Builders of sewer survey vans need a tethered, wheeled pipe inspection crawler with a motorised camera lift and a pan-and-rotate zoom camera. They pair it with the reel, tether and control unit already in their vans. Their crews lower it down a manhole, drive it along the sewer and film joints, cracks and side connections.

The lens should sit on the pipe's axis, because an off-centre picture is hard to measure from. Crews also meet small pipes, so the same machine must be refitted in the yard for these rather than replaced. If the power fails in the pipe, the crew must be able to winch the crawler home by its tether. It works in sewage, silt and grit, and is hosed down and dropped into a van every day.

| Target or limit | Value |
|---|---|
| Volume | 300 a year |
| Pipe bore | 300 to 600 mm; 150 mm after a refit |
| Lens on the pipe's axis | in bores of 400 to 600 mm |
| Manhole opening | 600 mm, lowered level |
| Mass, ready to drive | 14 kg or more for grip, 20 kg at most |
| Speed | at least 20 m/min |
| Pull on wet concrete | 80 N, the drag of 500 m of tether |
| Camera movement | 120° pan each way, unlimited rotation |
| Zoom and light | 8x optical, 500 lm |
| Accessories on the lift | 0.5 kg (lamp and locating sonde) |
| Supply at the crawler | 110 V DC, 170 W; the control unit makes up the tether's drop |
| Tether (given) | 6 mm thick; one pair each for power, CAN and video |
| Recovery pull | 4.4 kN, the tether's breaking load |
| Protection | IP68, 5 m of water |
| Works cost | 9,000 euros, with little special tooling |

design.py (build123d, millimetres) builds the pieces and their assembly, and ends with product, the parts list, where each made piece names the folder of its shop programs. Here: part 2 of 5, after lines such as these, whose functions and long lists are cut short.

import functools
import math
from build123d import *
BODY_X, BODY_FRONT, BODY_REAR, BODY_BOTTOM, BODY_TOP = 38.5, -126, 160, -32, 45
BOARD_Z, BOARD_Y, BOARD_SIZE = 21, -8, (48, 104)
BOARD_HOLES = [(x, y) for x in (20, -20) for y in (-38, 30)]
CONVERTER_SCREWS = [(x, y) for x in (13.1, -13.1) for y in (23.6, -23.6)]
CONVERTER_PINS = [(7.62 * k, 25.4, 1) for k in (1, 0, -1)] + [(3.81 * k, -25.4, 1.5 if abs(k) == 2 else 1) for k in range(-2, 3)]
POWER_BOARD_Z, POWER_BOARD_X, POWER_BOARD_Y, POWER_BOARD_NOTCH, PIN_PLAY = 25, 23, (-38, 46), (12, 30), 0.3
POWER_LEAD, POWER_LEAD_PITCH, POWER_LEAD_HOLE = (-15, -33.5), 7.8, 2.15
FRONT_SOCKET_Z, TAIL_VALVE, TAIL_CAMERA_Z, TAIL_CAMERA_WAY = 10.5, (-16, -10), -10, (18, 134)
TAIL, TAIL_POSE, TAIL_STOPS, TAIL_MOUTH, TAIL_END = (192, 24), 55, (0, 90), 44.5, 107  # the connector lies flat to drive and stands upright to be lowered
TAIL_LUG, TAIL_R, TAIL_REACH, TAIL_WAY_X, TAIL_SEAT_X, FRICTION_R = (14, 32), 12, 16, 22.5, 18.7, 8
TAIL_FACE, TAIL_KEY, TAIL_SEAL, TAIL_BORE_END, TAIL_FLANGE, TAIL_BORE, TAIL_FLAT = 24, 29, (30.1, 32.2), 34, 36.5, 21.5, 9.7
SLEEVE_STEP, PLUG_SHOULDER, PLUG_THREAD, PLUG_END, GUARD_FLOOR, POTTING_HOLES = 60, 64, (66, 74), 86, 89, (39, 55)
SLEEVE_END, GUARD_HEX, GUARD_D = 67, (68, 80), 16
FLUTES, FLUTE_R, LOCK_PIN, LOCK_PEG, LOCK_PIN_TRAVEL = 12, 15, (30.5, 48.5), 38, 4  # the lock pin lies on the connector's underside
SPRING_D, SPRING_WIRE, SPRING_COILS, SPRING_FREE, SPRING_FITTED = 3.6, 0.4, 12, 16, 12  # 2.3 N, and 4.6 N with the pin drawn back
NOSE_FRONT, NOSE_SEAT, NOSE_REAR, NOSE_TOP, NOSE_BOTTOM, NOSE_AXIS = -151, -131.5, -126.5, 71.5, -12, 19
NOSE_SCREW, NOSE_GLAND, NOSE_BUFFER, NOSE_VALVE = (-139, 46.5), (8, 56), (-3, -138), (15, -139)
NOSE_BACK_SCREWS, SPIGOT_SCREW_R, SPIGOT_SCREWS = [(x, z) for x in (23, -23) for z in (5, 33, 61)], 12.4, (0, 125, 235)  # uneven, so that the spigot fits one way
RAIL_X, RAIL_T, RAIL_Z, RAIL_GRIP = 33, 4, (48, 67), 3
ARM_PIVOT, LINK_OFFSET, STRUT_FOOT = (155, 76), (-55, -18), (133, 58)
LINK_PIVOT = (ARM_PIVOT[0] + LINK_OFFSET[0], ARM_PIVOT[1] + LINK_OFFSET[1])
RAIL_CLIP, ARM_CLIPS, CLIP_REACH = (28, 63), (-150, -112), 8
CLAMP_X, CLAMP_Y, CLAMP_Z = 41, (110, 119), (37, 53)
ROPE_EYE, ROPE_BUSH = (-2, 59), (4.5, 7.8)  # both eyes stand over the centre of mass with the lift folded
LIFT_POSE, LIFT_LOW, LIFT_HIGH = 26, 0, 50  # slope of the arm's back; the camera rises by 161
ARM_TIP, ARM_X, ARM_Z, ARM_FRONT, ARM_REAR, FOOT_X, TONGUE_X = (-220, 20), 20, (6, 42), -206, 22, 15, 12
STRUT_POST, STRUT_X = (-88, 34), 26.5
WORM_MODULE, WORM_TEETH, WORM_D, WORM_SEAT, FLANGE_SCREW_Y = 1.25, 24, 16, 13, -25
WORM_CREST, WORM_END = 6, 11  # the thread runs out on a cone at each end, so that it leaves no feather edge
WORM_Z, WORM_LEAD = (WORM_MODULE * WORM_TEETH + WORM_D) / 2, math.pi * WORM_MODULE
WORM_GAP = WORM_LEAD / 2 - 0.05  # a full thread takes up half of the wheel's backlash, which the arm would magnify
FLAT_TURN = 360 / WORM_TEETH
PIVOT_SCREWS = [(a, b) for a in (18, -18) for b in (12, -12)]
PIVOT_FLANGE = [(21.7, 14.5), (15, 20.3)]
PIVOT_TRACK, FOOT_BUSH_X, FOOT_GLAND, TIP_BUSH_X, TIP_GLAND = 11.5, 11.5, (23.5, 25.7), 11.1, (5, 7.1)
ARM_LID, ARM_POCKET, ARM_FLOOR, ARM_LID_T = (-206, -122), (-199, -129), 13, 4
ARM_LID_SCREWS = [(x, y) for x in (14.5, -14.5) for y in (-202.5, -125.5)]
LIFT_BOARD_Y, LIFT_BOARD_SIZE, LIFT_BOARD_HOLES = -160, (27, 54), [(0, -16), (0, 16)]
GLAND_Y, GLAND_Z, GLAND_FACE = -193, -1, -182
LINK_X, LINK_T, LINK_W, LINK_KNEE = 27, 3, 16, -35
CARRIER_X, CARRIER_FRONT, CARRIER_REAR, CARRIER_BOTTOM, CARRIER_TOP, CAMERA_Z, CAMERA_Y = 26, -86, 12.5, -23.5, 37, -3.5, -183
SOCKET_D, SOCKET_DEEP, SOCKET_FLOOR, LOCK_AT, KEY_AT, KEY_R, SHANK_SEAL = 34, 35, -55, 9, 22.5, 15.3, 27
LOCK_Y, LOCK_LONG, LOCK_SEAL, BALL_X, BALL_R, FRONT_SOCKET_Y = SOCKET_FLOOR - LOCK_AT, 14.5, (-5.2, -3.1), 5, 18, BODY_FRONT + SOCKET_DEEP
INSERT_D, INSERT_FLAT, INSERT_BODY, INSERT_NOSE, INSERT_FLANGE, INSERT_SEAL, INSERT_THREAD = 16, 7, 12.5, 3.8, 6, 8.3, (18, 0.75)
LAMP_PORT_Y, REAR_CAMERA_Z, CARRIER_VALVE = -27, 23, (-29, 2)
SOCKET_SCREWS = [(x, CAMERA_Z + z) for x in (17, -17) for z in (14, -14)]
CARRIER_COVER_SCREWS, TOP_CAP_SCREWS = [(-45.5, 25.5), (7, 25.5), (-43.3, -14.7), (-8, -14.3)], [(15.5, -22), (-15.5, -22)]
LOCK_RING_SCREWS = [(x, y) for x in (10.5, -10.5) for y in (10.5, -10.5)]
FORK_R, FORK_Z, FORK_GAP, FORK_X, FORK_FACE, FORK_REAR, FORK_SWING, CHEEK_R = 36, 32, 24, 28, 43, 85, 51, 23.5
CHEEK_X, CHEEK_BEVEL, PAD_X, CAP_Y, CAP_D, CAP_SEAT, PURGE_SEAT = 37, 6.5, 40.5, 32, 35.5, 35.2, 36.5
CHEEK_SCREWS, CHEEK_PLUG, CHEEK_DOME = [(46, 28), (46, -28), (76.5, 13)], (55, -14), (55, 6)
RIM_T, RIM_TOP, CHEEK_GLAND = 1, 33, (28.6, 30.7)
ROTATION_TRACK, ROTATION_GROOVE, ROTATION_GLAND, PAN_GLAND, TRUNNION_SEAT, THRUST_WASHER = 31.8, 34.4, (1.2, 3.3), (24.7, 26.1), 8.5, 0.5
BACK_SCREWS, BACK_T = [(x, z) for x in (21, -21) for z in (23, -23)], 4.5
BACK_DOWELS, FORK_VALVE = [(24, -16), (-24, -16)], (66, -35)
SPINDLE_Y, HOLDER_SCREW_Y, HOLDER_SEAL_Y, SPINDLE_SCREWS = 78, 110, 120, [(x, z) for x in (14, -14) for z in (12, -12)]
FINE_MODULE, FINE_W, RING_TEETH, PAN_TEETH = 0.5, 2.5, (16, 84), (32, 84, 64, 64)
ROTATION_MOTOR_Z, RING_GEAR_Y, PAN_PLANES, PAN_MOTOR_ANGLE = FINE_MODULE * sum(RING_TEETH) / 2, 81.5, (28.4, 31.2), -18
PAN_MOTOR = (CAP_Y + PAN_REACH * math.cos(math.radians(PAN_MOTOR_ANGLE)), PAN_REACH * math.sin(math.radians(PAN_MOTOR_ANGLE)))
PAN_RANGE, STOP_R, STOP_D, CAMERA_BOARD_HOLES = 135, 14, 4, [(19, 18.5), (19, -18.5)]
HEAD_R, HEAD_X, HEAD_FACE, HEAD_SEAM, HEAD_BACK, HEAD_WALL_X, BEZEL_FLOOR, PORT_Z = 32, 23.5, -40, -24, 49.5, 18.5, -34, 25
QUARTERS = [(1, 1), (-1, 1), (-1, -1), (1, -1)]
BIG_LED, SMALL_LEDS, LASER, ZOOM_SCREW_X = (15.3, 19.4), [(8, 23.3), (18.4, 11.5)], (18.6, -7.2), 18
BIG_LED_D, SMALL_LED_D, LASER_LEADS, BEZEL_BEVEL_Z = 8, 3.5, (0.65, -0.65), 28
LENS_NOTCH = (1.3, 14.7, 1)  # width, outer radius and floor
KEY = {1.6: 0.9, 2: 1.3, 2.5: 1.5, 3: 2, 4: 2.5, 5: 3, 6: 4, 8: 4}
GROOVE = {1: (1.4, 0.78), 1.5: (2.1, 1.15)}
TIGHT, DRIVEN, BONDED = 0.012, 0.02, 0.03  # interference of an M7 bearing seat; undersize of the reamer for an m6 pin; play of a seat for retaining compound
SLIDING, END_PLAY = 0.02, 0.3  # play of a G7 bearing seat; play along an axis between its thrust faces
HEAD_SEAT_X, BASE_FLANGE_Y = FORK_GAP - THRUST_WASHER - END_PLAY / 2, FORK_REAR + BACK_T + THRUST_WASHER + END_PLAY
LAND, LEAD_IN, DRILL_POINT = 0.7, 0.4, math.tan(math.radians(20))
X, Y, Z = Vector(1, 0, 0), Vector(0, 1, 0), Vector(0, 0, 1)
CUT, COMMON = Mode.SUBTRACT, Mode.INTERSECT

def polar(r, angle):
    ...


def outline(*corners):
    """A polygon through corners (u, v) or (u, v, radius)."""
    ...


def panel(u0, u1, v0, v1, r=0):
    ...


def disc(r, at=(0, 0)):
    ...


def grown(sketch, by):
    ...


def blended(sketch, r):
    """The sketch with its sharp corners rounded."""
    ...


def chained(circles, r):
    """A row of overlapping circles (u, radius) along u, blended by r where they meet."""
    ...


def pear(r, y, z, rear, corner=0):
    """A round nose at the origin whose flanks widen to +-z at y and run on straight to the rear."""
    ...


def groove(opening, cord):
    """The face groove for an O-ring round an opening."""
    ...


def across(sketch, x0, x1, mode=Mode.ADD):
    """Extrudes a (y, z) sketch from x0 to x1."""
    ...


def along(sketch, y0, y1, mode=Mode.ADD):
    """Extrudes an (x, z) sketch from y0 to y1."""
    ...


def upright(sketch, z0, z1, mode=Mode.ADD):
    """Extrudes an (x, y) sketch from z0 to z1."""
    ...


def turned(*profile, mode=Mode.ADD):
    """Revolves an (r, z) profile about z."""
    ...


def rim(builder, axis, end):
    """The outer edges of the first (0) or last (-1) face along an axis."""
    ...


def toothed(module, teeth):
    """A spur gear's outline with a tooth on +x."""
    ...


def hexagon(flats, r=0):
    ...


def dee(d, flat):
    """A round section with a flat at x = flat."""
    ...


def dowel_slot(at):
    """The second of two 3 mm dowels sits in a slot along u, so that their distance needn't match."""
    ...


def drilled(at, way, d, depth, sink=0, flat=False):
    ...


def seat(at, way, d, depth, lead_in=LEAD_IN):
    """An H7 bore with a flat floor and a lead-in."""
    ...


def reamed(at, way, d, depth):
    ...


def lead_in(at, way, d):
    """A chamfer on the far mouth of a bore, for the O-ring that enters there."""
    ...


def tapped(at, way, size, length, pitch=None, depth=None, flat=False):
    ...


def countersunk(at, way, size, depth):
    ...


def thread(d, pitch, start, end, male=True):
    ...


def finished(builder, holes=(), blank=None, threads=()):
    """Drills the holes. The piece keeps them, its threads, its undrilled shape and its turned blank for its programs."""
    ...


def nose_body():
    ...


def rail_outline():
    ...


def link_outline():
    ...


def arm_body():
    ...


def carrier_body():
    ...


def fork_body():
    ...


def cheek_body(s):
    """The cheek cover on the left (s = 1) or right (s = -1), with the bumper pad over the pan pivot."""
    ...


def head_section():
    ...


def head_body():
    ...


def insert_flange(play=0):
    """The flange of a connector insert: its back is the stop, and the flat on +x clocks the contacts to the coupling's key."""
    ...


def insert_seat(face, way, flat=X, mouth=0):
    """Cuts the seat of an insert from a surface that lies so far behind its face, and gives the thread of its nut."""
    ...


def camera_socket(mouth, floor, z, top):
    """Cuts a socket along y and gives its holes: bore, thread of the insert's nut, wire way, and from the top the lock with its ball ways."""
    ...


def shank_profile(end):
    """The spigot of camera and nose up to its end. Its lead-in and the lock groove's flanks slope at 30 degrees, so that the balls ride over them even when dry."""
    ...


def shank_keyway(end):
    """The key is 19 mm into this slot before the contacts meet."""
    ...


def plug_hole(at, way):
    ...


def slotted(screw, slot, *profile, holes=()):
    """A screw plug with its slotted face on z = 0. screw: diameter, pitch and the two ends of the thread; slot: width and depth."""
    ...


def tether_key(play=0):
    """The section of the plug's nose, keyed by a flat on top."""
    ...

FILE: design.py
def make_tail_swivel():
    """A knuckle: its heel meets the wall between the lugs when it lies flat, and its shoulder when it stands upright. The pins lie 16 deep in its mouth, behind the bore that the plug seals in."""
    reach, half, rib, spring_seat = TAIL_REACH, TAIL_LUG[0] - 0.2, FLUTE_R + 3.5, LOCK_PIN[0] - SPRING_FITTED
    with BuildPart() as swivel:
        across(outline((14, -reach, 2), (5, -reach), (-13.5, -13.5, 14), (-reach, 5), (-reach, TAIL_R), (-14, 16), (rib, 16), (rib, 15), (14, 9, 6.5)), -half, half)
        upright(Rot(0, 0, 90) * chained([(0, 13.4), (FLUTE_R, 3.3)], 6.5), 16, TAIL_MOUTH)
        upright(disc(11.25), TAIL_BORE_END, TAIL_MOUTH, CUT)
        upright(disc(TAIL_BORE / 2 - 0.25), TAIL_KEY, TAIL_BORE_END, CUT)
        upright(tether_key(-0.3), TAIL_FACE, TAIL_KEY, CUT)
        along(panel(-1.1, 1.1, LOCK_PEG - LOCK_PIN_TRAVEL - 1, LOCK_PEG + 1, 1.1), FLUTE_R + 1, rib, CUT)
        for s in (1, -1):
            across(groove(disc(FRICTION_R), 1.5), s * (TAIL_LUG[0] - GROOVE[1.5][1]), s * half, CUT)
        holes = [tapped((0, 0, TAIL_MOUTH), -Z, 24, 8.2, 1.5, TAIL_MOUTH - TAIL_BORE_END, flat=True) | dict(open=True), seat((0, 0, TAIL_BORE_END), -Z, TAIL_BORE, TAIL_BORE_END - TAIL_KEY) | dict(open=True),
                 insert_seat((0, 0, TAIL_FACE), -Z), reamed((0, 0, TAIL_FACE - INSERT_FLANGE), -Z, INSERT_BODY, TAIL_FACE - INSERT_FLANGE - 2),
                 drilled((0, FLUTE_R, TAIL_MOUTH), -Z, 4.1, TAIL_MOUTH - spring_seat, flat=True), drilled((0, rib, spring_seat + 1.5), -Y, 2, 3),  # the small hole drains the spring's room
                 reamed((half, 0, 0), -X, 12, 2 * half + 1.5), lead_in((-half, 0, 0), X, 12)]
    return finished(swivel, holes)


def potting_socket():
    """The stepped room in the tether's plug, from the grommet to the insert"""
    z = TAIL_FACE
    return [(3.5, PLUG_END - 10), (3.5, z + 44.55), (5, z + 44), (5, z + 34.45), (INSERT_BODY / 2, z + 34)]


def make_tether_plug():
    """The live half of the coupling: its contacts are sockets, sunk in the insulator where no finger reaches. Its radial O-ring still seals with the sleeve a turn and a half loose."""
    z, r, root, (low, high), (start, tip) = TAIL_FACE, TAIL_BORE / 2 - 0.025, TAIL_BORE / 2 - GROOVE[1.5][1], TAIL_SEAL, PLUG_THREAD
    with BuildPart() as plug:
        turned((INSERT_BODY / 2, z), (10, z), (r, z + 0.7), (r, low), (root, low), (root, high), (r, high), (r, TAIL_FLANGE), (8.5, TAIL_FLANGE), (8.5, PLUG_SHOULDER), (6.8, PLUG_SHOULDER),
               (6.8, start), (7.5, start), (7.5, tip - 0.7), (6.8, tip), (6.4, tip), (6.4, PLUG_END - 0.3), (6.1, PLUG_END), (5, PLUG_END), (5, PLUG_END - 10), *potting_socket())
        blank = plug.part
        upright(disc(12) - tether_key(-0.4), z, TAIL_KEY + 0.2, CUT)
        upright(insert_flange(), z, z + INSERT_FLANGE, CUT)
    return finished(plug, [drilled((8.5, 0, at), -X, 2.5, 2.6) for at in POTTING_HOLES], blank, [thread(15, 1, (0, 0, start), (0, 0, tip))])


def make_tether_potting():
    """Epoxy, injected through one hole of the plug until it leaves by the other. The tether's aramid braid is fanned out in it, and it bears on the plug's two steps."""
    z = TAIL_FACE + 12
    with BuildPart() as resin:
        turned((3, PLUG_END - 10), *potting_socket(), (INSERT_BODY / 2, z), (5.2, z), (5.2, z + 12), (3, z + 20))
    return resin.part


def make_tether_sleeve():
    """It draws the plug home, and backs it out against the guard nut. The fingers grip its flutes, and the lock pin stands in one of them."""
    z, collar = TAIL_FLANGE, TAIL_MOUTH + 0.5
    with BuildPart() as sleeve:
        turned((8.9, z), (11, z), (12, z + 1), (12, z + 5.5), (10.9, z + 5.5), (10.9, collar), (13.5, collar), (14, collar + 0.5), (14, collar + 6), (10.5, SLEEVE_END), (9.6, SLEEVE_END),
               (9.6, SLEEVE_STEP), (8.6, SLEEVE_STEP), (8.6, z + 0.3))
        blank = sleeve.part
        upright(Sketch() + [disc(2.2, polar(FLUTE_R, 360 * k / FLUTES)) for k in range(FLUTES)], collar, SLEEVE_END, CUT)
    return finished(sleeve, blank=blank, threads=[thread(24, 1.5, (0, 0, z), (0, 0, z + 5.5))])


def make_sleeve_lock_pin():
    low, high = LOCK_PIN
    with BuildPart() as pin:
        turned((0, low), (1.7, low), (2, low + 0.3), (2, high - 0.5), (1.5, high), (0, high))
    return finished(pin, [drilled((0, 2, LOCK_PEG), -Y, 2, 4.2)])


def make_guard_nut():
    """It is crimped on the tether's spring armour, whose bending it leads into the plug, and it keeps the sleeve captive. It is screwed on with thread lock."""
    z, (start, ring), r = PLUG_SHOULDER, GUARD_HEX, GUARD_D / 2
    with BuildPart() as nut:
        turned((7, z), (8.4, z), (8.4, start), (9.2, start), (9.5, start + 0.3), (9.5, ring), (8.3, ring), (8.3, ring + 1), (9, ring + 1), (9, TAIL_END), (r + 0.2, TAIL_END), (r, TAIL_END - 0.2), (r, GUARD_FLOOR), (7, GUARD_FLOOR))
        blank = nut.part
        upright(disc(11) - hexagon(17), *GUARD_HEX, CUT)
    return finished(nut, [tapped((0, 0, z), Z, 15, 12, 1, GUARD_FLOOR - z + 1)], blank)


# ================================================================ Lift
def nose_room():
    return outline((-17, -4.5, 12), (17, -4.5, 12), (17, 62.5, 5.5), (-17, 62.5, 5.5))


def nose_back_outline():
    return outline((-27.5, -8.5, 16), (27.5, -8.5, 16), (27.5, 67, 4), (-27.5, 67, 4))


def make_nose():
    with BuildPart() as nose:
        add(nose_body())
        along(grown(nose_back_outline(), 0.1), NOSE_SEAT, NOSE_REAR, CUT)
        along(groove(nose_room(), 1), NOSE_SEAT - GROOVE[1][1], NOSE_REAR, CUT)
        along(nose_room(), NOSE_FRONT + 6, NOSE_REAR, CUT)
        for s in (1, -1):
            across(panel(-147.8, -110, 35.2, RAIL_Z[1] + 0.3, 3.2), s * RAIL_X, s * BODY_X, CUT)
        holes = [tapped((s * RAIL_X, *NOSE_SCREW), -s * X, 6, 9.5) for s in (1, -1)] + [tapped((x, NOSE_SEAT, z), -Y, 3, 6.5) for x, z in NOSE_BACK_SCREWS]
        holes += [drilled((*NOSE_BUFFER, NOSE_TOP), -Z, 17, 3, flat=True), plug_hole((*NOSE_VALVE, NOSE_TOP), -Z), tapped((*NOSE_VALVE, NOSE_TOP - 5), -Z, 5, 7.5)]
    return finished(nose, holes)


def spigot_screws():
    return [polar(SPIGOT_SCREW_R, angle) for angle in SPIGOT_SCREWS]


def make_nose_back():
    at, floor = (0, FRONT_SOCKET_Z), NOSE_REAR - 1
    with BuildPart() as back:
        along(nose_back_outline(), NOSE_SEAT, NOSE_REAR)
        along(disc(SOCKET_D / 2, at), floor, NOSE_REAR, CUT)
        along(groove(disc(14, at), 1), floor - GROOVE[1][1], floor, CUT)
        holes = [drilled((0, floor, FRONT_SOCKET_Z), -Y, 18, 4.3, flat=True), tapped((NOSE_GLAND[0], NOSE_REAR, NOSE_GLAND[1]), -Y, 8, 7.5)]
        holes += [drilled((x, floor, FRONT_SOCKET_Z + z), -Y, 2.9, 4.3) for z, x in spigot_screws()]
    return finished(back, holes + [countersunk((x, NOSE_REAR, z), -Y, 3, 5.5) for x, z in NOSE_BACK_SCREWS])


def make_nose_spigot():
    """The lift plugs into the tractor as the camera does; for pipes under 200 mm the camera takes its place"""
    r, root, end = SOCKET_D / 2 - 0.025, NOSE_REAR - 1, FRONT_SOCKET_Y
    with BuildPart() as spigot:
        turned((10, root), (r - 0.3, root), (r, root + 0.3), *shank_profile(end), (INSERT_BODY / 2, end), (INSERT_BODY / 2, end - 11), (10, end - 11))
        blank = spigot.part
        shank_keyway(end)
        holes = [insert_seat((0, 0, end), -Z, Y), lead_in((0, 0, end - INSERT_FLANGE), -Z, INSERT_BODY)]
    return finished(spigot, holes + [tapped((*at, root), Z, 2.5, 5.2) for at in spigot_screws()], blank)


def shaft_end(play=0):
    return disc(5 + play) & panel(-3 - play, 3 + play, -6, 6)


def rail(s):
    with BuildPart() as plate:
        slot = Pos(*ARM_PIVOT) * Rot(0, 0, 90 - LIFT_POSE + FLAT_TURN) * panel(-3.03, 3.03, -5.06, 5.06, 1.3)
        across(rail_outline() - slot, 0, s * RAIL_T)
        extrude(Plane((s * RAIL_T, -40, RAIL_Z[1] + 4), x_dir=Y, z_dir=-s * X) * panel(-35, 35, -7, 7, 4), RAIL_GRIP, taper=45, mode=CUT)  # finger grip
        face, way = s * RAIL_T, -s * X
        holes = [drilled((face, *at), way, d, RAIL_T + 0.5) for at, d in ((NOSE_SCREW, 6.6), (LINK_PIVOT, 5.1), (STRUT_FOOT, 5.1))]
        holes += [tapped((face, y, CLAMP_Z[1]), way, 4, 5.5, depth=6.6) for y in CLAMP_Y] + [countersunk((0, *ROPE_EYE), -way, 5, RAIL_T + 0.5)]
        holes += [tapped((face, RAIL_CLIP[0], RAIL_CLIP[1] - CLIP_REACH), way, 3, 5.1, depth=6)] * (s > 0)
    return finished(plate, holes)


def make_left_rail():
    return rail(1)


def make_right_rail():
    return rail(-1)


def make_rail_clamp():
    half = (CLAMP_Y[1] - CLAMP_Y[0]) / 2
    with BuildPart() as clamp:
        across(panel(-half - 4.8, half + 4.8, CLAMP_Z[0] - 5, CLAMP_Z[1] + 5, 3), RAIL_X + RAIL_T, CLAMP_X)
        across(panel(-20, 20, 0, BODY_TOP + 0.3), 30, BODY_X, CUT)
    return finished(clamp, [drilled((CLAMP_X, y, z), -X, 4.5, 5) for y in (half, -half) for z in CLAMP_Z])


def make_cup_washer():
    with BuildPart() as washer:
        turned((3.3, 0), (8.5, 0), (8.5, 3.2), (7.7, 4), (6.72, 4), (3.3, 0.58))
    return finished(washer)


def make_rope_bush():
    """The nut clamps it on the rail, and the rope's eye swivels on its neck"""
    flange, end = ROPE_BUSH
    with BuildPart() as bush:
        turned((2.55, 0), (6, 0), (6, flange - 0.4), (5.6, flange), (3.9, flange), (3.9, end), (2.55, end))
    return finished(bush)


def arm_pocket():
    return panel(-14, 14, *ARM_POCKET, 4.5)


def make_arm():
    low, high = ARM_Z
    ledge = high - ARM_LID_T
    with BuildPart() as arm:
        add(arm_body())
        upright(panel(-30, 30, ARM_LID[0], ARM_LID[1] + 0.3), ledge, high, CUT)
        upright(groove(arm_pocket(), 1), ledge - GROOVE[1][1], ledge, CUT)
        upright(arm_pocket(), ARM_FLOOR, ledge, CUT)
        for x, y in LIFT_BOARD_HOLES:
            upright(disc(2.8, (x, LIFT_BOARD_Y + y)), ARM_FLOOR, ARM_FLOOR + 3)
        holes = [seat((0, ARM_REAR, WORM_Z), -Y, 23, ARM_REAR + 33), tapped((0, ARM_REAR, WORM_Z), -Y, 24, 10, 1, 12, flat=True) | dict(open=True),
                 drilled((0, -33, WORM_Z), -Y, 22.3, 97.5, flat=True), seat((FOOT_X, 0, 0), -X, 34, 2 * FOOT_X + 1),
                 drilled((TIP_GLAND[0], *ARM_TIP), -X, PIVOT_TRACK + 0.3, 2 * TIP_GLAND[0] + 0.5), tapped((0, ARM_TIP[0] - 13, ARM_TIP[1]), Y, 8, 11.2, depth=35),
                 tapped((0, FLANGE_SCREW_Y, high), -Z, 4, 9.5), drilled((0, GLAND_Y, low), Z, 8, 8), *(tapped((-CLIP_REACH, y, low), Z, 3, 4.75, depth=5.6) for y in ARM_CLIPS)]
        holes += [tapped((x, y, ledge), -Z, 2.5, 6.5) for x, y in ARM_LID_SCREWS]
        holes += [tapped((x, LIFT_BOARD_Y + y, ARM_FLOOR + 3), -Z, 2.5, 5.5) for x, y in LIFT_BOARD_HOLES]
        for s in (1, -1):
            across(groove(disc(17), 1), s * (FOOT_X - GROOVE[1][1]), s * FOOT_X, CUT)
            across(disc(10.25, ARM_TIP), s * TIP_BUSH_X, s * TONGUE_X, CUT)
            holes += [tapped((s * FOOT_X, *at), -s * X, 2.5, 5.7) for at in PIVOT_SCREWS] + [seat((s * TIP_BUSH_X, *ARM_TIP), -s * X, 14, TIP_BUSH_X - TIP_GLAND[0])]
            holes += [tapped((s * ARM_X, *STRUT_POST), -s * X, 5, 10.7, depth=12), tapped((s * 9, GLAND_Y, low), Z, 3, 4.3)]
    return finished(arm, holes)


def make_arm_lid():
    with BuildPart() as lid:
        upright(panel(-18.5, 18.5, *ARM_LID, 2), 0, ARM_LID_T)
    return finished(lid, [countersunk((*at, ARM_LID_T), -Z, 2.5, ARM_LID_T + 0.3) for at in ARM_LID_SCREWS])


def make_gland_block():
    top, bottom = ARM_Z[0], GLAND_Z - 7
    with BuildPart() as block:
        upright(panel(-13, 13, -12, GLAND_FACE - GLAND_Y, 2), bottom, top)
        chamfer(rim(block, Axis.Z, 0), 1.5)
        upright(groove(disc(4), 1), top - GROOVE[1][1], top, CUT)
        holes = [drilled((0, 0, top), -Z, 8, 10.5), tapped((0, GLAND_FACE - GLAND_Y, GLAND_Z), -Y, 8, 7, depth=10)]
        holes += [hole for x in (9, -9) for hole in (drilled((x, 0, bottom), Z, 6, 5.5, flat=True), drilled((x, 0, bottom + 5.5), Z, 3.4, 9))]
    return finished(block, holes)


def make_pivot_cover():
    bore = PIVOT_TRACK / 2 + 0.15
    with BuildPart() as cover:
        turned((7.4, 12.5), (16.6, 12.5), (16.98, 12.9), (16.98, FOOT_X), (27, FOOT_X), (27, FOOT_X + 3), (14.5, FOOT_X + 3), (10, RAIL_X - 0.3), (6.4, RAIL_X - 0.3),
               (bore, RAIL_X - 0.8), (bore, FOOT_GLAND[1]), (7, FOOT_GLAND[1]), (7, 12.9))
        blank = cover.part
        upright(outline(*[(a * x, b * y, 3) for a, b in QUARTERS for x, y in PIVOT_FLANGE[::a * b]]), 0, 40, COMMON)
    return finished(cover, [countersunk((*at, FOOT_X + 3), -Z, 2.5, 3.3) for at in PIVOT_SCREWS], blank)


def make_pivot_shaft():
    end, r = RAIL_X + RAIL_T + 0.5, PIVOT_TRACK / 2
    half = [(5.985, FOOT_GLAND[0] - 0.3), (r, FOOT_GLAND[0] + 0.1), (r, RAIL_X - 0.85), (5.4, RAIL_X - 0.05), (5, RAIL_X - 0.05), (5, end - 0.5), (4.5, end), (0, end)]
    with BuildPart() as shaft:
        turned(*[(r, -z) for r, z in half[::-1]], *half)
        blank = shaft.part
        for s in (1, -1):
            upright(disc(7) - Rot(0, 0, FLAT_TURN) * shaft_end(), s * (RAIL_X - 0.05), s * end, CUT)
    return finished(shaft, blank=blank)


def make_worm():
    """Its rear bearing is pressed on at the bench. The front journal is f7, and slides greased into its bearing as the worm is screwed in through the wheel."""
    tip, root, z, journal = WORM_D / 2 + WORM_MODULE, WORM_D / 2 - 1.25 * WORM_MODULE, WORM_SEAT - 0.05, (8 - SLIDING) / 2
    half = lambda r: WORM_GAP / 2 + (r - WORM_D / 2) * math.tan(math.radians(20))
    with BuildPart() as worm:
        turned((0, -21), (3.05, -21), (3.05, -27), (3.7, -27), (journal, -26.7), (journal, -z), (5.25, -z), (5.25, -WORM_END), (tip, -WORM_CREST), (tip, WORM_CREST), (5.25, WORM_END),
               (5.25, z), (4, z), (4, 18.4), (3.6, 18.8), (0, 18.8))
        blank = worm.part
        gap = Plane.XZ * outline((root, -half(root)), (tip + 0.3, -half(tip + 0.3)), (tip + 0.3, half(tip + 0.3)), (root, half(root)))
        one_turn = Solid.sweep(gap.face(), Edge.make_helix(WORM_LEAD, WORM_LEAD, WORM_D / 2), is_frenet=True)
        for k in range(-3, 3):
            add(Pos(0, 0, k * WORM_LEAD) * one_turn, mode=CUT)
        upright(panel(-6, 6, -1.05, 1.05), -27, FLANGE_SCREW_Y + 1.5, CUT)  # takes the cross pin of the gearmotor's shaft
    return finished(worm, blank=blank)


def lift_motor_screws():
    return [polar(7, angle) for angle in (0, 120, 240)]


def make_motor_flange():
    """Its shoulder has the 17 mm abutment of a 719/8 bearing, and takes the worm's thrust. The heads of the motor's screws pass it in three flutes"""
    r, z, shoulder = (19 - TIGHT) / 2, -WORM_SEAT, 8.5
    with BuildPart() as flange:
        turned((5.3, -33), (11.48, -33), (11.48, z), (9.9, z), (r, z - 0.4), (r, z - 6), (shoulder, z - 6), (shoulder, -30), (5, -30), (5, -32.7))
        holes = [hole for at in lift_motor_screws() for hole in (drilled((*at, z - 6), -Z, 4.2, 11, flat=True), drilled((*at, -30), -Z, 2.4, 3.3))]
    return finished(flange, holes + [drilled((-11.48, 0, FLANGE_SCREW_Y), X, 4.2, 3)])


def make_worm_plug():
    """It slides over the rear bearing's outer ring, and sets the pair's play by its thread."""
    r, z = (19 + SLIDING) / 2, WORM_SEAT
    with BuildPart() as plug:
        turned((0, z + 6.5), (8, z + 6.5), (8, z + 6), (r, z + 6), (r, z + 0.4), (9.9, z), (11.4, z), (12, z + 0.6), (12, ARM_REAR - 0.6), (11.4, ARM_REAR), (0, ARM_REAR))
    return finished(plug, [drilled((0, y, ARM_REAR), -Z, 3, 1.6, flat=True) for y in (8.5, -8.5)], threads=[thread(24, 1, (0, 0, z), (0, 0, ARM_REAR))])


def make_link():
    with BuildPart() as link:
        across(link_outline(), 0, LINK_T)
    return finished(link, [reamed((LINK_T, *at), -X, 10, LINK_T + 1) for at in ((0, 0), ARM_TIP)])


def make_link_bar():
    half = [(6, LINK_X - 1), (3.985, LINK_X - 1), (3.985, RAIL_X - 0.3), (3.7, RAIL_X), (0, RAIL_X)]
    with BuildPart() as bar:
        turned(*[(r, -z) for r, z in half[::-1]], *half)
    return finished(bar, [tapped((0, 0, s * RAIL_X), -s * Z, 5, 9.5) for s in (1, -1)])


def make_link_pin():
    neck = LINK_X + LINK_T + 0.2
    with BuildPart() as pin:
        turned((2.6, CARRIER_X - 1.5), (3.7, CARRIER_X - 1.5), (3.985, CARRIER_X - 1.2), (3.985, neck), (8, neck), (8, neck + 2.7), (7.4, neck + 3.3), (5.6, neck + 3.3), (2.6, neck + 0.3))
        upright(disc(9) - disc(7.6), neck + 1, neck + 1.5, CUT)
    return finished(pin)


def carrier_opening():
    return outline((-43, -12, 5.5), (-19, -12, 5.5), (6.8, -5.3, 5.5), (6.8, 8, 5.5), (-15, 24, 5.5), (-43, 24, 5.5))


def make_carrier():
    x, top = CARRIER_X, CARRIER_TOP
    with BuildPart() as carrier:
        add(carrier_body())
        along(panel(-TONGUE_X - 0.3, TONGUE_X + 0.3, -30, 14.8, 2.6), -13.5, 20, CUT)
        across(panel(-49.7, 30, -40, 29.7, 4.2), x - 2, x, CUT)
        across(disc(5.2, LINK_OFFSET), x - 2, x)
        across(groove(carrier_opening(), 1), x - 2 - GROOVE[1][1], x, CUT)
        across(carrier_opening(), 17, x, CUT)
        across(panel(-43, -17, -12, 24, 5.5), -14, x, CUT)
        holes = [*camera_socket(CARRIER_FRONT, SOCKET_FLOOR, CAMERA_Z, top), seat((0, LOCK_Y, top), -Z, 38, 1.2, 0.2), reamed((0, SOCKET_FLOOR - KEY_AT, top - 1.2), -Z, 3 - DRIVEN, 24),
                 insert_seat((0, LAMP_PORT_Y, top - 0.2), -Z, mouth=-0.2), reamed((0, LAMP_PORT_Y, top - INSERT_FLANGE - 0.2), -Z, INSERT_BODY, 8),
                 seat((0, CARRIER_REAR, REAR_CAMERA_Z), -Y, 12, 10), drilled((0, CARRIER_REAR - 10, REAR_CAMERA_Z), -Y, 10.2, 10), drilled((0, CARRIER_REAR - 20, REAR_CAMERA_Z), -Y, 7, 15),
                 drilled((-x, 0, 0), X, 20.2, 2, flat=True), reamed((2 - x, 0, 0), X, 12, 42.5), lead_in((17, 0, 0), -X, 12),
                 plug_hole((-x, *CARRIER_VALVE), X), tapped((5 - x, *CARRIER_VALVE), X, 5, 9)]
        holes += [tapped((a, CARRIER_FRONT, z), Y, 2.5, 5) for a, z in SOCKET_SCREWS] + [tapped((x - 2, *at), -X, 2.5, 6.5) for at in CARRIER_COVER_SCREWS]
        holes += [tapped((*at, top), -Z, 3, 6.5) for at in TOP_CAP_SCREWS] + [tapped((a, LOCK_Y + b, top - 1.2), -Z, 2.5, 5) for a, b in LOCK_RING_SCREWS]
        for s in (1, -1):
            holes += [seat((s * x, *LINK_OFFSET), -s * X, 8, 1.5, 0.2), tapped((s * (x - 1.5), *LINK_OFFSET), -s * X, 5, 8.3)]
    return finished(carrier, holes)


def make_carrier_cover():
    with BuildPart() as cover:
        across(outline((-49.4, -10, 6), (-46.6, -18.5, 2), (CARRIER_REAR - 0.5, -18.5, 21.5), (CARRIER_REAR - 0.5, 29.4, 3), (-49.4, 29.4, 4)), 0, 2.5)
    return finished(cover, [countersunk((2.5, *at), -X, 2.5, 2.8) for at in CARRIER_COVER_SCREWS])


def carrier_journal():
    """From the nose of a carrier pivot outward: the seal's track, the bush's journal, and the start of the press fit."""
    r, (floor, bush) = PIVOT_TRACK / 2, TIP_GLAND
    return [(r - 0.4, floor - 1), (r, floor), (r, bush), (5.98, bush + 0.4), (5.98, TONGUE_X + 0.2), (6.015, TONGUE_X + 0.4)]


def make_carrier_sleeve():
    """The hollow left-hand pivot, which the wires pass. An inside puller draws it by its bore"""
    nose = TIP_GLAND[0] - 1
    with BuildPart() as sleeve:
        turned((4.4, nose), *carrier_journal(), (6.015, 17), (6.55, 17), (6.55, 17.8), (4.4, 17.8), (4, 17.4), (4, nose + 0.4))
    return finished(sleeve)


def make_carrier_pin():
    """The solid right-hand pivot; a screw closes the thread by which it is drawn out."""
    x = CARRIER_X
    with BuildPart() as pin:
        turned((0, TIP_GLAND[0] - 1), *carrier_journal(), (6.015, x - 2), (10, x - 2), (10, x), (9.6, x + 0.4), (4.48, x + 0.4), (2, x - 2.08), (0, x - 2.08))
    return finished(pin, [tapped((0, 0, x - 2.08), -Z, 4, 7)])


def make_top_cap():
    with BuildPart() as cap:
        upright(panel(-22, 22, -41, 2, 8), 0, 7)
        chamfer(rim(cap, Axis.Z, -1), 2)
        chamfer(rim(cap, Axis.Z, 0), 1.2)
        upright(groove(disc(9, (0, LAMP_PORT_Y)), 1.5), 0, GROOVE[1.5][1], CUT)
    return finished(cap, [countersunk((*at, 7), -Z, 3, 7.5) for at in TOP_CAP_SCREWS])


def make_socket_plate():
    with BuildPart() as plate:
        along(outline((-21.5, -20, 6), (21.5, -20, 6), (21.5, 18, 4), (13, 24, 4), (-13, 24, 4), (-21.5, 18, 4)), -4, 0)
        chamfer(rim(plate, Axis.Y, 0), 0.8)
        holes = [drilled((0, -4, 0), Y, SOCKET_D + 0.2, 4.5, SOCKET_D + 1, flat=True)]
    return finished(plate, holes + [countersunk((x, -4, z - CAMERA_Z), Y, 2.5, 4.5) for x, z in SOCKET_SCREWS])


def make_lock_screw():
    """Three turns press the greased balls into the spigot's groove. Loosened, its O-ring stands above its bore, and the socket breathes through the two small holes."""
    low, high = LOCK_SEAL
    return slotted((18, 1, -9.1, -LOCK_LONG), (2.4, 2.2), (0, -7.2), (1.25, -7.2), (1.25, -LOCK_LONG), (8.5, -LOCK_LONG), (9, 0.5 - LOCK_LONG), (9, -9.1), (8.3, -9.1), (8.3, -7.3),
                   (9.97, -7.3), (9.97, low), (8.85, low), (8.85, high), (9.97, high), (9.97, -0.4), (9.6, 0), holes=[drilled((0, 8.3, -8.2), -Y, 1.5, 7.4)])


def make_lock_ring():
    with BuildPart() as ring:
        turned((10.6, 0), (18.97, 0), (18.97, 1.5), (18.3, 2), (11.3, 2), (10.6, 1.3))
    return finished(ring, [countersunk((*at, 2), -Z, 2.5, 2.3) for at in LOCK_RING_SCREWS])


# ================================================================ Camera
def make_camera_base():
    """The spigot that the lock of carrier or tractor holds by its groove; inside it the fork's spindle turns."""
    bore, end = (26 - TIGHT) / 2, SOCKET_FLOOR - CAMERA_Y
    with BuildPart() as base:
        turned((13.3, RING_GEAR_Y), (14.7, RING_GEAR_Y), (15, RING_GEAR_Y + 0.3), (15, 84.5), (15.5, 84.5), (ROTATION_TRACK / 2, 85.6), (ROTATION_TRACK / 2, BASE_FLANGE_Y),
               (22.6, BASE_FLANGE_Y), (22.6, end - SOCKET_DEEP), (SOCKET_D / 2 - 0.025, end - SOCKET_DEEP), *shank_profile(end),
               (13.4, end), (bore, end - 0.4), (bore, 96), (12, 96), (12, 86.5), (bore, 86.5), (bore, RING_GEAR_Y + 0.3))
        blank = base.part
        shank_keyway(end)
    return finished(base, [tapped((-SOCKET_D / 2, 0, HOLDER_SCREW_Y), X, 3, 5.2)], blank)

def make_insert_holder():
    """A set screw holds and clocks it. It is drawn out by its two threads, with the slip ring, and lays the spindle's circlip bare."""
    end, r, (wide, deep) = SOCKET_FLOOR - CAMERA_Y, INSERT_BODY / 2, GROOVE[1]
    low, high = HOLDER_SEAL_Y - wide / 2, HOLDER_SEAL_Y + wide / 2
    with BuildPart() as holder:
        turned((6.6, 104.5), (12.5, 104.5), (12.97, 105), (12.97, low), (13 - deep, low), (13 - deep, high), (12.97, high), (12.97, end), (r, end), (r, 104.85))
        blank = holder.part
        holes = [insert_seat((0, 0, end), -Z, Y), lead_in((0, 0, end - INSERT_FLANGE), -Z, INSERT_BODY)]
    return finished(holder, [*holes, drilled((-12.97, 0, HOLDER_SCREW_Y), X, 3.05, 2.6), *(tapped((x, 0, end), -Z, 2, 4) for x in (11, -11))], blank)


@functools.cache
def keyhole():
    return Rot(0, 0, 90) * chained([(0, 23), (ROTATION_MOTOR_Z, 7.3)], 5)


def micro_motor_holes(at, way, row):
    """Pilot and two M1.6 screws of a 12 mm gearmotor, through a wall of 2.5."""
    return [drilled(at, way, 4.05, 2.8)] + [drilled(Vector(at) + row * s, way, 1.8, 2.8, 4) for s in (4.5, -4.5)]


def make_spindle():
    y = SPINDLE_Y
    with BuildPart() as spindle:
        turned((4.9, y), (32.5, y), (32.5, y + 2.5), (9.75, y + 2.5), (9.75, RING_GEAR_Y), (8.5, RING_GEAR_Y), (8.5, 101), (8.1, 101), (8.1, 102.1), (8.5, 102.1), (8.5, 103.2), (8.2, 103.5),
               (6.6, 103.5), (6.6, 89), (4.5, 89), (4.5, y + 0.4))
        blank = spindle.part
        upright(Rot(0, 0, -90) * grown(keyhole(), -0.03), y, 110, COMMON)
    return finished(spindle, [countersunk((z, x, y + 2.5), -Z, 2.5, 2.8) for x, z in SPINDLE_SCREWS] + micro_motor_holes((ROTATION_MOTOR_Z, 0, y + 2.5), -Z, Y), blank)


def cheek_room():
    return pear(17.2, CAP_Y, 22.5, 71, 4.5)


def cheek_seal_line():
    return grown(cheek_room(), RIM_T + GROOVE[1.5][1] / 2)


def make_fork():
    top = ROTATION_MOTOR_Z + 7.3
    with BuildPart() as fork:
        add(fork_body())
        along(keyhole(), SPINDLE_Y, FORK_REAR, CUT)
        along(groove(keyhole(), 1), FORK_REAR - GROOVE[1][1], FORK_REAR, CUT)
        along(outline((-10.5, -16.5, 6), (10.5, -16.5, 6), (10.5, 17, 6), (7.3, 21, 4), (7.3, top, 7.3), (-7.3, top, 7.3), (-7.3, 21, 4), (-10.5, 17, 6)), 54, SPINDLE_Y, CUT)
        across(panel(56, 68.5, -16.5, 18, 4.2), 5, FORK_X, CUT)  # the wires' way to the camera board
        holes = [drilled((0, 54, ROTATION_MOTOR_Z), -Y, 13, 4.5, flat=True), drilled((FORK_X, *PAN_MOTOR), -X, 12.5, 2 * FORK_X - 2.5, flat=True),
                 *micro_motor_holes((-FORK_X, *PAN_MOTOR), X, Z), reamed((FORK_X, STOP_R, 0), -X, 6, 5.5), drilled((FORK_X - 1.2, 0, 0), -X, 10.1, 2 * FORK_X) | dict(fit=True),
                 drilled((0, FORK_VALVE[0], -FORK_R), Z, 15, FORK_R + FORK_VALVE[1], flat=True), plug_hole((0, *FORK_VALVE), Z), tapped((0, FORK_VALVE[0], FORK_VALVE[1] + 5), Z, 5, 7.5, depth=14)]
        holes += [reamed((x, FORK_REAR, z), -Y, 3 - DRIVEN, 5) for x, z in BACK_DOWELS]
        holes += [tapped((x, FORK_REAR, z), -Y, 2.5, 6.5) for x, z in BACK_SCREWS] + [tapped((x, SPINDLE_Y, z), -Y, 2.5, 6.3) for x, z in SPINDLE_SCREWS]
        holes += [tapped((FORK_X, CAP_Y + y, z), -X, 2, 5) for y, z in CAMERA_BOARD_HOLES]
        for s in (1, -1):
            across(grown(cheek_room(), RIM_T) - cheek_room(), s * FORK_X, s * RIM_TOP)
            across(grown(cheek_room(), RIM_T + GROOVE[1.5][1] - 0.05) - cheek_room(), s * FORK_X, s * CHEEK_GLAND[0])
            across(disc(5 + GROOVE[1][1]), *(s * x for x in PAN_GLAND), CUT)
            across(disc(9.7), s * FORK_X, s * (FORK_X + 3))
            holes += [seat((s * (FORK_X + 3), 0, 0), -s * X, 15 + BONDED, 4), drilled((s * (FORK_X - 1), 0, 0), -s * X, 12.5, 0.2, flat=True), tapped((s * FORK_X, CAP_Y, 0), -s * X, 3, 5.2)]
            holes += [tapped((s * FORK_X, *at), -s * X, 2.5, 7) for at in CHEEK_SCREWS]
    return finished(fork, holes)


def make_fork_back():
    """Its O-ring is squeezed 13%, to run lightly."""
    with BuildPart() as back:
        along(disc(FORK_R) & panel(-FORK_X, FORK_X, -40, 40), 0, BACK_T)
        chamfer(rim(back, Axis.Y, -1), 0.8)
        along(dowel_slot(BACK_DOWELS[1]), 0, BACK_T, CUT)
        along(disc(ROTATION_GROOVE / 2), *ROTATION_GLAND, CUT)
        holes = [seat((0, BACK_T, 0), -Y, ROTATION_TRACK + 0.3, BACK_T + 0.5, 0.3), reamed((BACK_DOWELS[0][0], BACK_T, BACK_DOWELS[0][1]), -Y, 3, BACK_T + 1.5)]
    return finished(back, holes + [countersunk((x, BACK_T, z), -Y, 2.5, 5) for x, z in BACK_SCREWS])


def cheek(s):
    way = -s * X
    with BuildPart() as cover:
        add(cheek_body(s))
        across(cheek_room(), s * FORK_X, s * 34, CUT)
        across(grown(cheek_room(), RIM_T + 0.05), s * FORK_X, s * (RIM_TOP + 0.2), CUT)
        across(grown(cheek_room(), RIM_T + GROOVE[1.5][1]), s * FORK_X, s * CHEEK_GLAND[1], CUT)
        chamfer(cover.faces().sort_by(Axis.X)[0 if s > 0 else -1].inner_wires()[0].edges(), 0.5)
        across(disc(10.5), s * 34, s * 37.5, CUT)
        across(disc(CAP_D / 2 + 0.05, (CAP_Y, 0)), s * CAP_SEAT, s * 45, CUT)
        across(disc(13.5, (CAP_Y, 0)), s * 34, s * CAP_SEAT, CUT)
        holes = [hole for at in CHEEK_SCREWS for hole in (drilled((s * CHEEK_X, *at), way, 5, 6, flat=True), drilled((s * (FORK_X + 3), *at), way, 2.9, 3.3))]
        if s > 0:
            across(disc(4.5, CHEEK_DOME), CHEEK_X, CHEEK_X + 0.8)
            extrude(Plane.YZ.offset(CHEEK_X + 0.8) * disc(4.5, CHEEK_DOME), 1, taper=45)
            across(disc(7.2, CHEEK_PLUG), PURGE_SEAT, CHEEK_X, CUT)
            across(groove(disc(3.3, CHEEK_PLUG), 1), PURGE_SEAT - GROOVE[1][1], PURGE_SEAT, CUT)
            holes.append(tapped((PURGE_SEAT, *CHEEK_PLUG), way, 6, 4, 0.5))
    return finished(cover, holes)


def make_left_cheek():
    return cheek(1)


def make_right_cheek():
    return cheek(-1)


def make_clutch_cap():
    with BuildPart() as cap:
        turned((1.45, 0.68), (2.65, 0.68), (2.65, 0), (CAP_D / 2 - 0.3, 0), (CAP_D / 2, 0.3), (CAP_D / 2, 2.4), (CAP_D / 2 - 0.4, 2.8), (2.8, 2.8), (1.45, 1.45))
        blank = cap.part
        upright(groove(disc(14), 1), 0, GROOVE[1][1], CUT)
    return finished(cap, [drilled((0, y, 2.8), -Z, 2.6, 1.2, flat=True) for y in (13.5, -13.5)], blank)


def make_cap_post():
    with BuildPart() as post:
        turned((0, -4), (1.2, -4), (1.5, -3.7), (1.5, -1), (1.15, -1), (1.15, 0), (2.98, 0), (2.98, CAP_SEAT - FORK_X - 0.4), (2.7, CAP_SEAT - FORK_X - 0.1), (0, CAP_SEAT - FORK_X - 0.1))
    return finished(post, [tapped((0, 0, CAP_SEAT - FORK_X - 0.1), -Z, 2.5, 4)], threads=[thread(3, 0.5, (0, 0, -1), (0, 0, -4))])


def fine_gear(teeth, bore, wide=FINE_W):
    with BuildPart() as gear:
        upright(toothed(FINE_MODULE, teeth) - bore, 0, wide)
    return finished(gear)


def make_ring_gear():
    return fine_gear(RING_TEETH[1], disc(15.5), 3)


def make_rotation_pinion():
    return fine_gear(RING_TEETH[0], dee(3.04, 1.02), 3)


def make_pan_pinion():
    return fine_gear(PAN_TEETH[0], dee(3.04, 1.02))


def make_clutch_wheel():
    return fine_gear(PAN_TEETH[1], disc(5.5))


def make_pan_gear():
    return fine_gear(PAN_TEETH[3], dee(10.04, 4.32))


def clutch_gear_profile(tip):
    x0, x1 = PAN_PLANES[1], PAN_PLANES[1] + FINE_W
    return [(3, FORK_X + 0.1), (4.7, FORK_X + 0.1), (5, FORK_X + 0.4), (5, x0 - 0.3), (7, x0 - 0.3), (7, x0), (tip, x0), (tip, x1), (5, x1), (5, CAP_SEAT - 0.1), (3, CAP_SEAT - 0.1)]


def make_clutch_gear():
    with BuildPart() as gear:
        turned(*clutch_gear_profile(10))
        upright(toothed(FINE_MODULE, PAN_TEETH[2]) - disc(8), PAN_PLANES[1], PAN_PLANES[1] + FINE_W)
    return finished(gear)


def trunnion_profile(end):
    """The press fit in the head, a cone that opens the O-ring, and one plain track for seal and bearing."""
    r, seat_r = (10 - BONDED) / 2, TRUNNION_SEAT / 2 + 0.015
    return [(seat_r - 0.3, HEAD_WALL_X), (seat_r, HEAD_WALL_X + 0.5), (seat_r, HEAD_SEAT_X), (4.75, HEAD_SEAT_X), (r, FORK_GAP), (r, end - 0.3), (4.7, end)]


def make_pan_stop_pin():
    """Pressed into the fork up to its collar, with an O-ring in its groove"""
    r, x = STOP_D / 2, FORK_X
    with BuildPart() as pin:
        turned((0, x - 6), (r - 0.3, x - 6), (r, x - 5.7), (r, FORK_GAP), (2.8, FORK_GAP), (3.01, FORK_GAP + 0.3), (3.01, x - 3.1), (2.22, x - 3.1), (2.22, x - 1.7), (3.01, x - 1.7), (3.01, x),
               (3.9, x), (3.9, x + 0.6), (0, x + 0.6))
    return finished(pin)


def make_gear_trunnion():
    """It is drawn out by its thread to renew the O-ring."""
    end = PAN_PLANES[1] + FINE_W
    with BuildPart() as pin:
        turned((0, HEAD_WALL_X), *trunnion_profile(end), (0, end))
        blank = pin.part
        upright(panel(4.3, 6, -6, 6), PAN_PLANES[1], end, CUT)
    return finished(pin, [tapped((0, 0, end), -Z, 4, 6)], blank)


def make_wire_trunnion():
    end = FORK_X + 3
    with BuildPart() as pin:
        turned((3, HEAD_WALL_X + 0.4), (3.4, HEAD_WALL_X), *trunnion_profile(end), (3.8, end), (3, end - 0.8))
    return finished(pin)


@functools.cache
def bezel_room():
    return blended((disc(28.6) & panel(-20.5, 20.5, -30, 30)) - [disc(5, (0, z)) for z in (PORT_Z, -PORT_Z)], 2.2)


@functools.cache
def pane_outline():
    return blended((disc(30.3) & panel(4.7, 21.8, 3.2, BEZEL_BEVEL_Z - 0.8)) - disc(17.9), 1.1)


def make_head_shell():
    ends = [polar(STOP_R, s * (PAN_RANGE + 1)) for s in (1, -1)]
    r = STOP_D / 2 + 0.15
    track = disc(STOP_R + r) - disc(STOP_R - r) - outline((0, 0), *[(3 * y, 3 * z) for y, z in ends]) + [disc(r, end) for end in ends]
    with BuildPart() as shell:
        add(head_body())
        along(panel(-HEAD_WALL_X, HEAD_WALL_X, -19.8, 19.8, 6.5), HEAD_SEAM, HEAD_SEAM + 60, CUT)
        along(groove(bezel_room(), 1), HEAD_SEAM, HEAD_SEAM + GROOVE[1][1], CUT)
        across(track, HEAD_X - 2, HEAD_X, CUT)  # the stop pin runs in it
        for y, z in ends:
            across(panel(y - 1.7, y + 0.8, z, 3 * z), HEAD_X - 2, HEAD_X, CUT)  # and pushes silt out by these
        for s in (1, -1):
            across(disc(10.2), s * HEAD_SEAT_X, s * HEAD_X, CUT)  # the thrust washer's seat
    return finished(shell, [reamed((-HEAD_SEAT_X, 0, 0), X, TRUNNION_SEAT, 2 * HEAD_X + 1.5), *(tapped((0, HEAD_SEAM, s * PORT_Z), Y, 3, 9) for s in (1, -1))])


def make_bezel():
    y = HEAD_FACE
    with BuildPart() as bezel:
        along(head_section(), y, HEAD_SEAM)
        chamfer(rim(bezel, Axis.Y, 0), 1.2)
        for s in (1, -1):
            across(outline((y, s * BEZEL_BEVEL_Z), (y, s * (BEZEL_BEVEL_Z + 5)), (y + 5, s * (BEZEL_BEVEL_Z + 5))), -HEAD_X, HEAD_X, CUT)
        along(disc(17.5), y - 1, y)
        along(bezel_room(), BEZEL_FLOOR, HEAD_SEAM, CUT)
        along(disc(15.625), y - 1, y + 4, CUT)
        along(disc(14.8) - disc(12.5 + LAND), y, y + 4 + GROOVE[1][1], CUT)
        along(disc(12.5), y, BEZEL_FLOOR, CUT)
        holes = [tapped((0, y - 1, 0), Y, 32, 3.2, 1, 5, flat=True) | dict(open=True)]
        for a, b in QUARTERS:
            along(Rot(180 * (b < 0), 180 * (a < 0), 0) * pane_outline(), y, y + 1.5, CUT)
            holes += [drilled((a * x, y + 1.5, b * z), Y, d, 4.6, flat=True) for (x, z), d in ((BIG_LED, BIG_LED_D), *((at, SMALL_LED_D) for at in SMALL_LEDS))]
        for s in (1, -1):
            along(panel(-4, 4, s * (PORT_Z - 4), s * 40, 4), y, y + 1, CUT)
            holes += [drilled((0, y + 1, s * PORT_Z), Y, 6, 3, flat=True), drilled((0, y + 4, s * PORT_Z), Y, 3.4, 12.5),
                      drilled((s * LASER[0], y + 1.5, LASER[1]), Y, 1, 1.2), drilled((s * LASER[0], BEZEL_FLOOR, LASER[1]), -Y, 3.35, 3.7, flat=True), tapped((s * ZOOM_SCREW_X, BEZEL_FLOOR, 0), -Y, 2, 3.7)]
    return finished(bezel, holes)


def make_lens_ring():
    """The spanner's four pins stand in notches that are milled in from the bore, as no drill starts on the cone"""
    wide, reach, floor = LENS_NOTCH
    with BuildPart() as ring:
        turned((12.6, 0), (15.6, 0), (16, 0.4), (16, 2.7), (15.7, 3), (14.8, 3), (12.6, 0.5))
        blank = ring.part
        for k in range(4):
            upright(Rot(0, 0, 90 * k) * panel(11, reach, -wide / 2, wide / 2, wide / 2), floor, 3, CUT)
    return finished(ring, blank=blank, threads=[thread(32, 1, (0, 0, 0), (0, 0, 3))])


def make_pane():
    """A scratch guard, bedded in clear silicone that gives with the heat. Under it each bore is shut by its own bonded lens."""
    with BuildPart() as pane:
        upright(grown(pane_outline(), -0.15), -0.75, 0.75)
    return finished(pane)


def make_zoom_bracket():
    with BuildPart() as bracket:
        along(disc(18) + panel(-20.2, 20.2, -3, 3, 1.5), 5, 7)
        for s in (1, -1):
            along(panel(s * 15.6, s * 20.2, -3, 3, 1.5), 1, 5)
        holes = [drilled((0, 5, 0), Y, 25.1, 2.3, flat=True)]
        holes += [hole for s in (1, -1) for hole in (drilled((s * ZOOM_SCREW_X, 1, 0), Y, 2.2, 6.3), drilled((0, 5, s * 15.3), Y, 2.2, 2.3))]
    return finished(bracket, holes)


# ================================================================ Boards, bare
def board(shape, thick, holes, d):
    with BuildPart() as bare:
        upright(shape - [disc(d / 2, at) for at in holes], 0, thick)
    return bare.part


def make_main_board():
    x, y = (size / 2 for size in BOARD_SIZE)
    return board(panel(-x, x, -y, y, 2), 1.6, BOARD_HOLES, 3.2)


def make_power_board():
    """The tail's wires rise through its notch."""
    x, (front, rear), (notch_x, notch_y) = POWER_BOARD_X, POWER_BOARD_Y, POWER_BOARD_NOTCH
    shape = outline((-x, front, 2), (x, front, 2), (x, notch_y, 2), (notch_x, notch_y, 2), (notch_x, rear, 2), (-x, rear, 2))
    pads = [disc((d + PIN_PLAY) / 2, at) for *at, d in CONVERTER_PINS] + [Pos(s * POWER_LEAD_PITCH / 2, 0) * disc(POWER_LEAD_HOLE / 2, POWER_LEAD) for s in (1, -1)]
    return board(shape - pads, 1.6, CONVERTER_SCREWS, 3.2)


def make_lift_board():
    x, y = (size / 2 for size in LIFT_BOARD_SIZE)
    return board(panel(-x, x, -y, y, 2), 1.6, LIFT_BOARD_HOLES, 2.7)


def make_camera_board():
    """Its two ears reach forward to the pan bearing, above and below it."""
    half = [(22.5, 21.8, 2), (2, 21.8, 4), (-26, 17.4, 2), (-26, 9, 1), (-14, 7, 1.5)]
    return board(outline(*half, *[(u, -v, r) for u, v, r in half[::-1]]) - disc(3.15), 1, CAMERA_BOARD_HOLES, 2.2)


def make_led_board():
    leads = [disc(0.25, (s * LASER[0], LASER[1] + z)) for s in (1, -1) for z in LASER_LEADS]
    return board(grown(bezel_room(), -0.2) - disc(12.9) - leads, 1, [(ZOOM_SCREW_X, 0), (-ZOOM_SCREW_X, 0)], 2.2)


# ================================================================ Bought parts
@functools.cache
def make_screw(standard, d, long):
    r, key = d / 2, KEY[d]
    tip = [(0, -long), (0.8 * r, -long), (r, 0.2 * r - long)]
    with BuildPart() as screw:
        if standard == "ISO10642":
            top = 0
            turned(*tip, (r, -0.62 * d), (1.12 * d, 0), (0, 0))
        elif standard == "ISO4762":
            top, head, key = d, {2: 1.9, 2.5: 2.25, 3: 2.75, 5: 4.25}[d], {2: 1.5, 2.5: 2, 3: 2.5, 5: 4}[d]
            turned(*tip, (r, 0), (head, 0), (head, 0.9 * d), (head - 0.1 * d, d), (0, d))
        elif standard == "ISO7380":
            top = 0.55 * d
            turned(*tip, (r, 0), (0.95 * d, 0), (0.95 * d, 0.08 * d), (0.72 * d, top, 0.5 * d), (0, top))
        else:
            top = 0
            turned(*tip, (r, 0), (0, 0))
            key = d / 2
        upright(hexagon(key), top - min(0.44 * d, 0.39 * long), top, CUT)
    return screw.part


@functools.cache
def make_ring(bore, outside, long):
    """Washer, spacer, plain bush, tolerance ring or bearing ring, standing on z = 0."""
    with BuildPart() as ring:
        upright(disc(outside / 2) - disc(bore / 2) if bore else disc(outside / 2), 0, long)
    return ring.part


def make_inner_ring(bore, outside, wide):
    return make_ring(bore, bore + 0.32 * (outside - bore), wide)


def make_outer_ring(bore, outside, wide):
    """The outer ring with the balls' cage and shields, which lie below its faces."""
    inner, race = (bore + 0.32 * (outside - bore)) / 2 + 0.03, (outside - 0.3 * (outside - bore)) / 2
    with BuildPart() as ring:
        turned((inner, 0.3), (race, 0.3), (race, 0), (outside / 2, 0), (outside / 2, wide), (race, wide), (race, wide - 0.3), (inner, wide - 0.3))
    return ring.part


def make_dowel(d, long):
    with BuildPart() as pin:
        turned((0, 0), (0.4 * d, 0), (d / 2, 0.1 * d), (d / 2, long - 0.1 * d), (0.4 * d, long), (0, long))
    return pin.part


def make_ball():
    with BuildPart() as ball:
        Sphere(3)
    return ball.part


def make_buffer():
    with BuildPart() as buffer:
        turned((0, -4), (8, -4, 0.6), (8, 0), (0, 0))
    return buffer.part


def make_o_ring(bore, cord):
    with BuildPart() as ring:
        Torus((bore + cord) / 2, cord / 2)
    return ring.part


def make_face_seal(opening, cord):
    """An O-ring at its free thickness, on the floor of the groove round an opening in the face z = 0."""
    wide, deep = GROOVE[cord]
    return make_cord(Pos(0, 0, cord / 2 - deep) * grown(opening, LAND + wide / 2), cord)
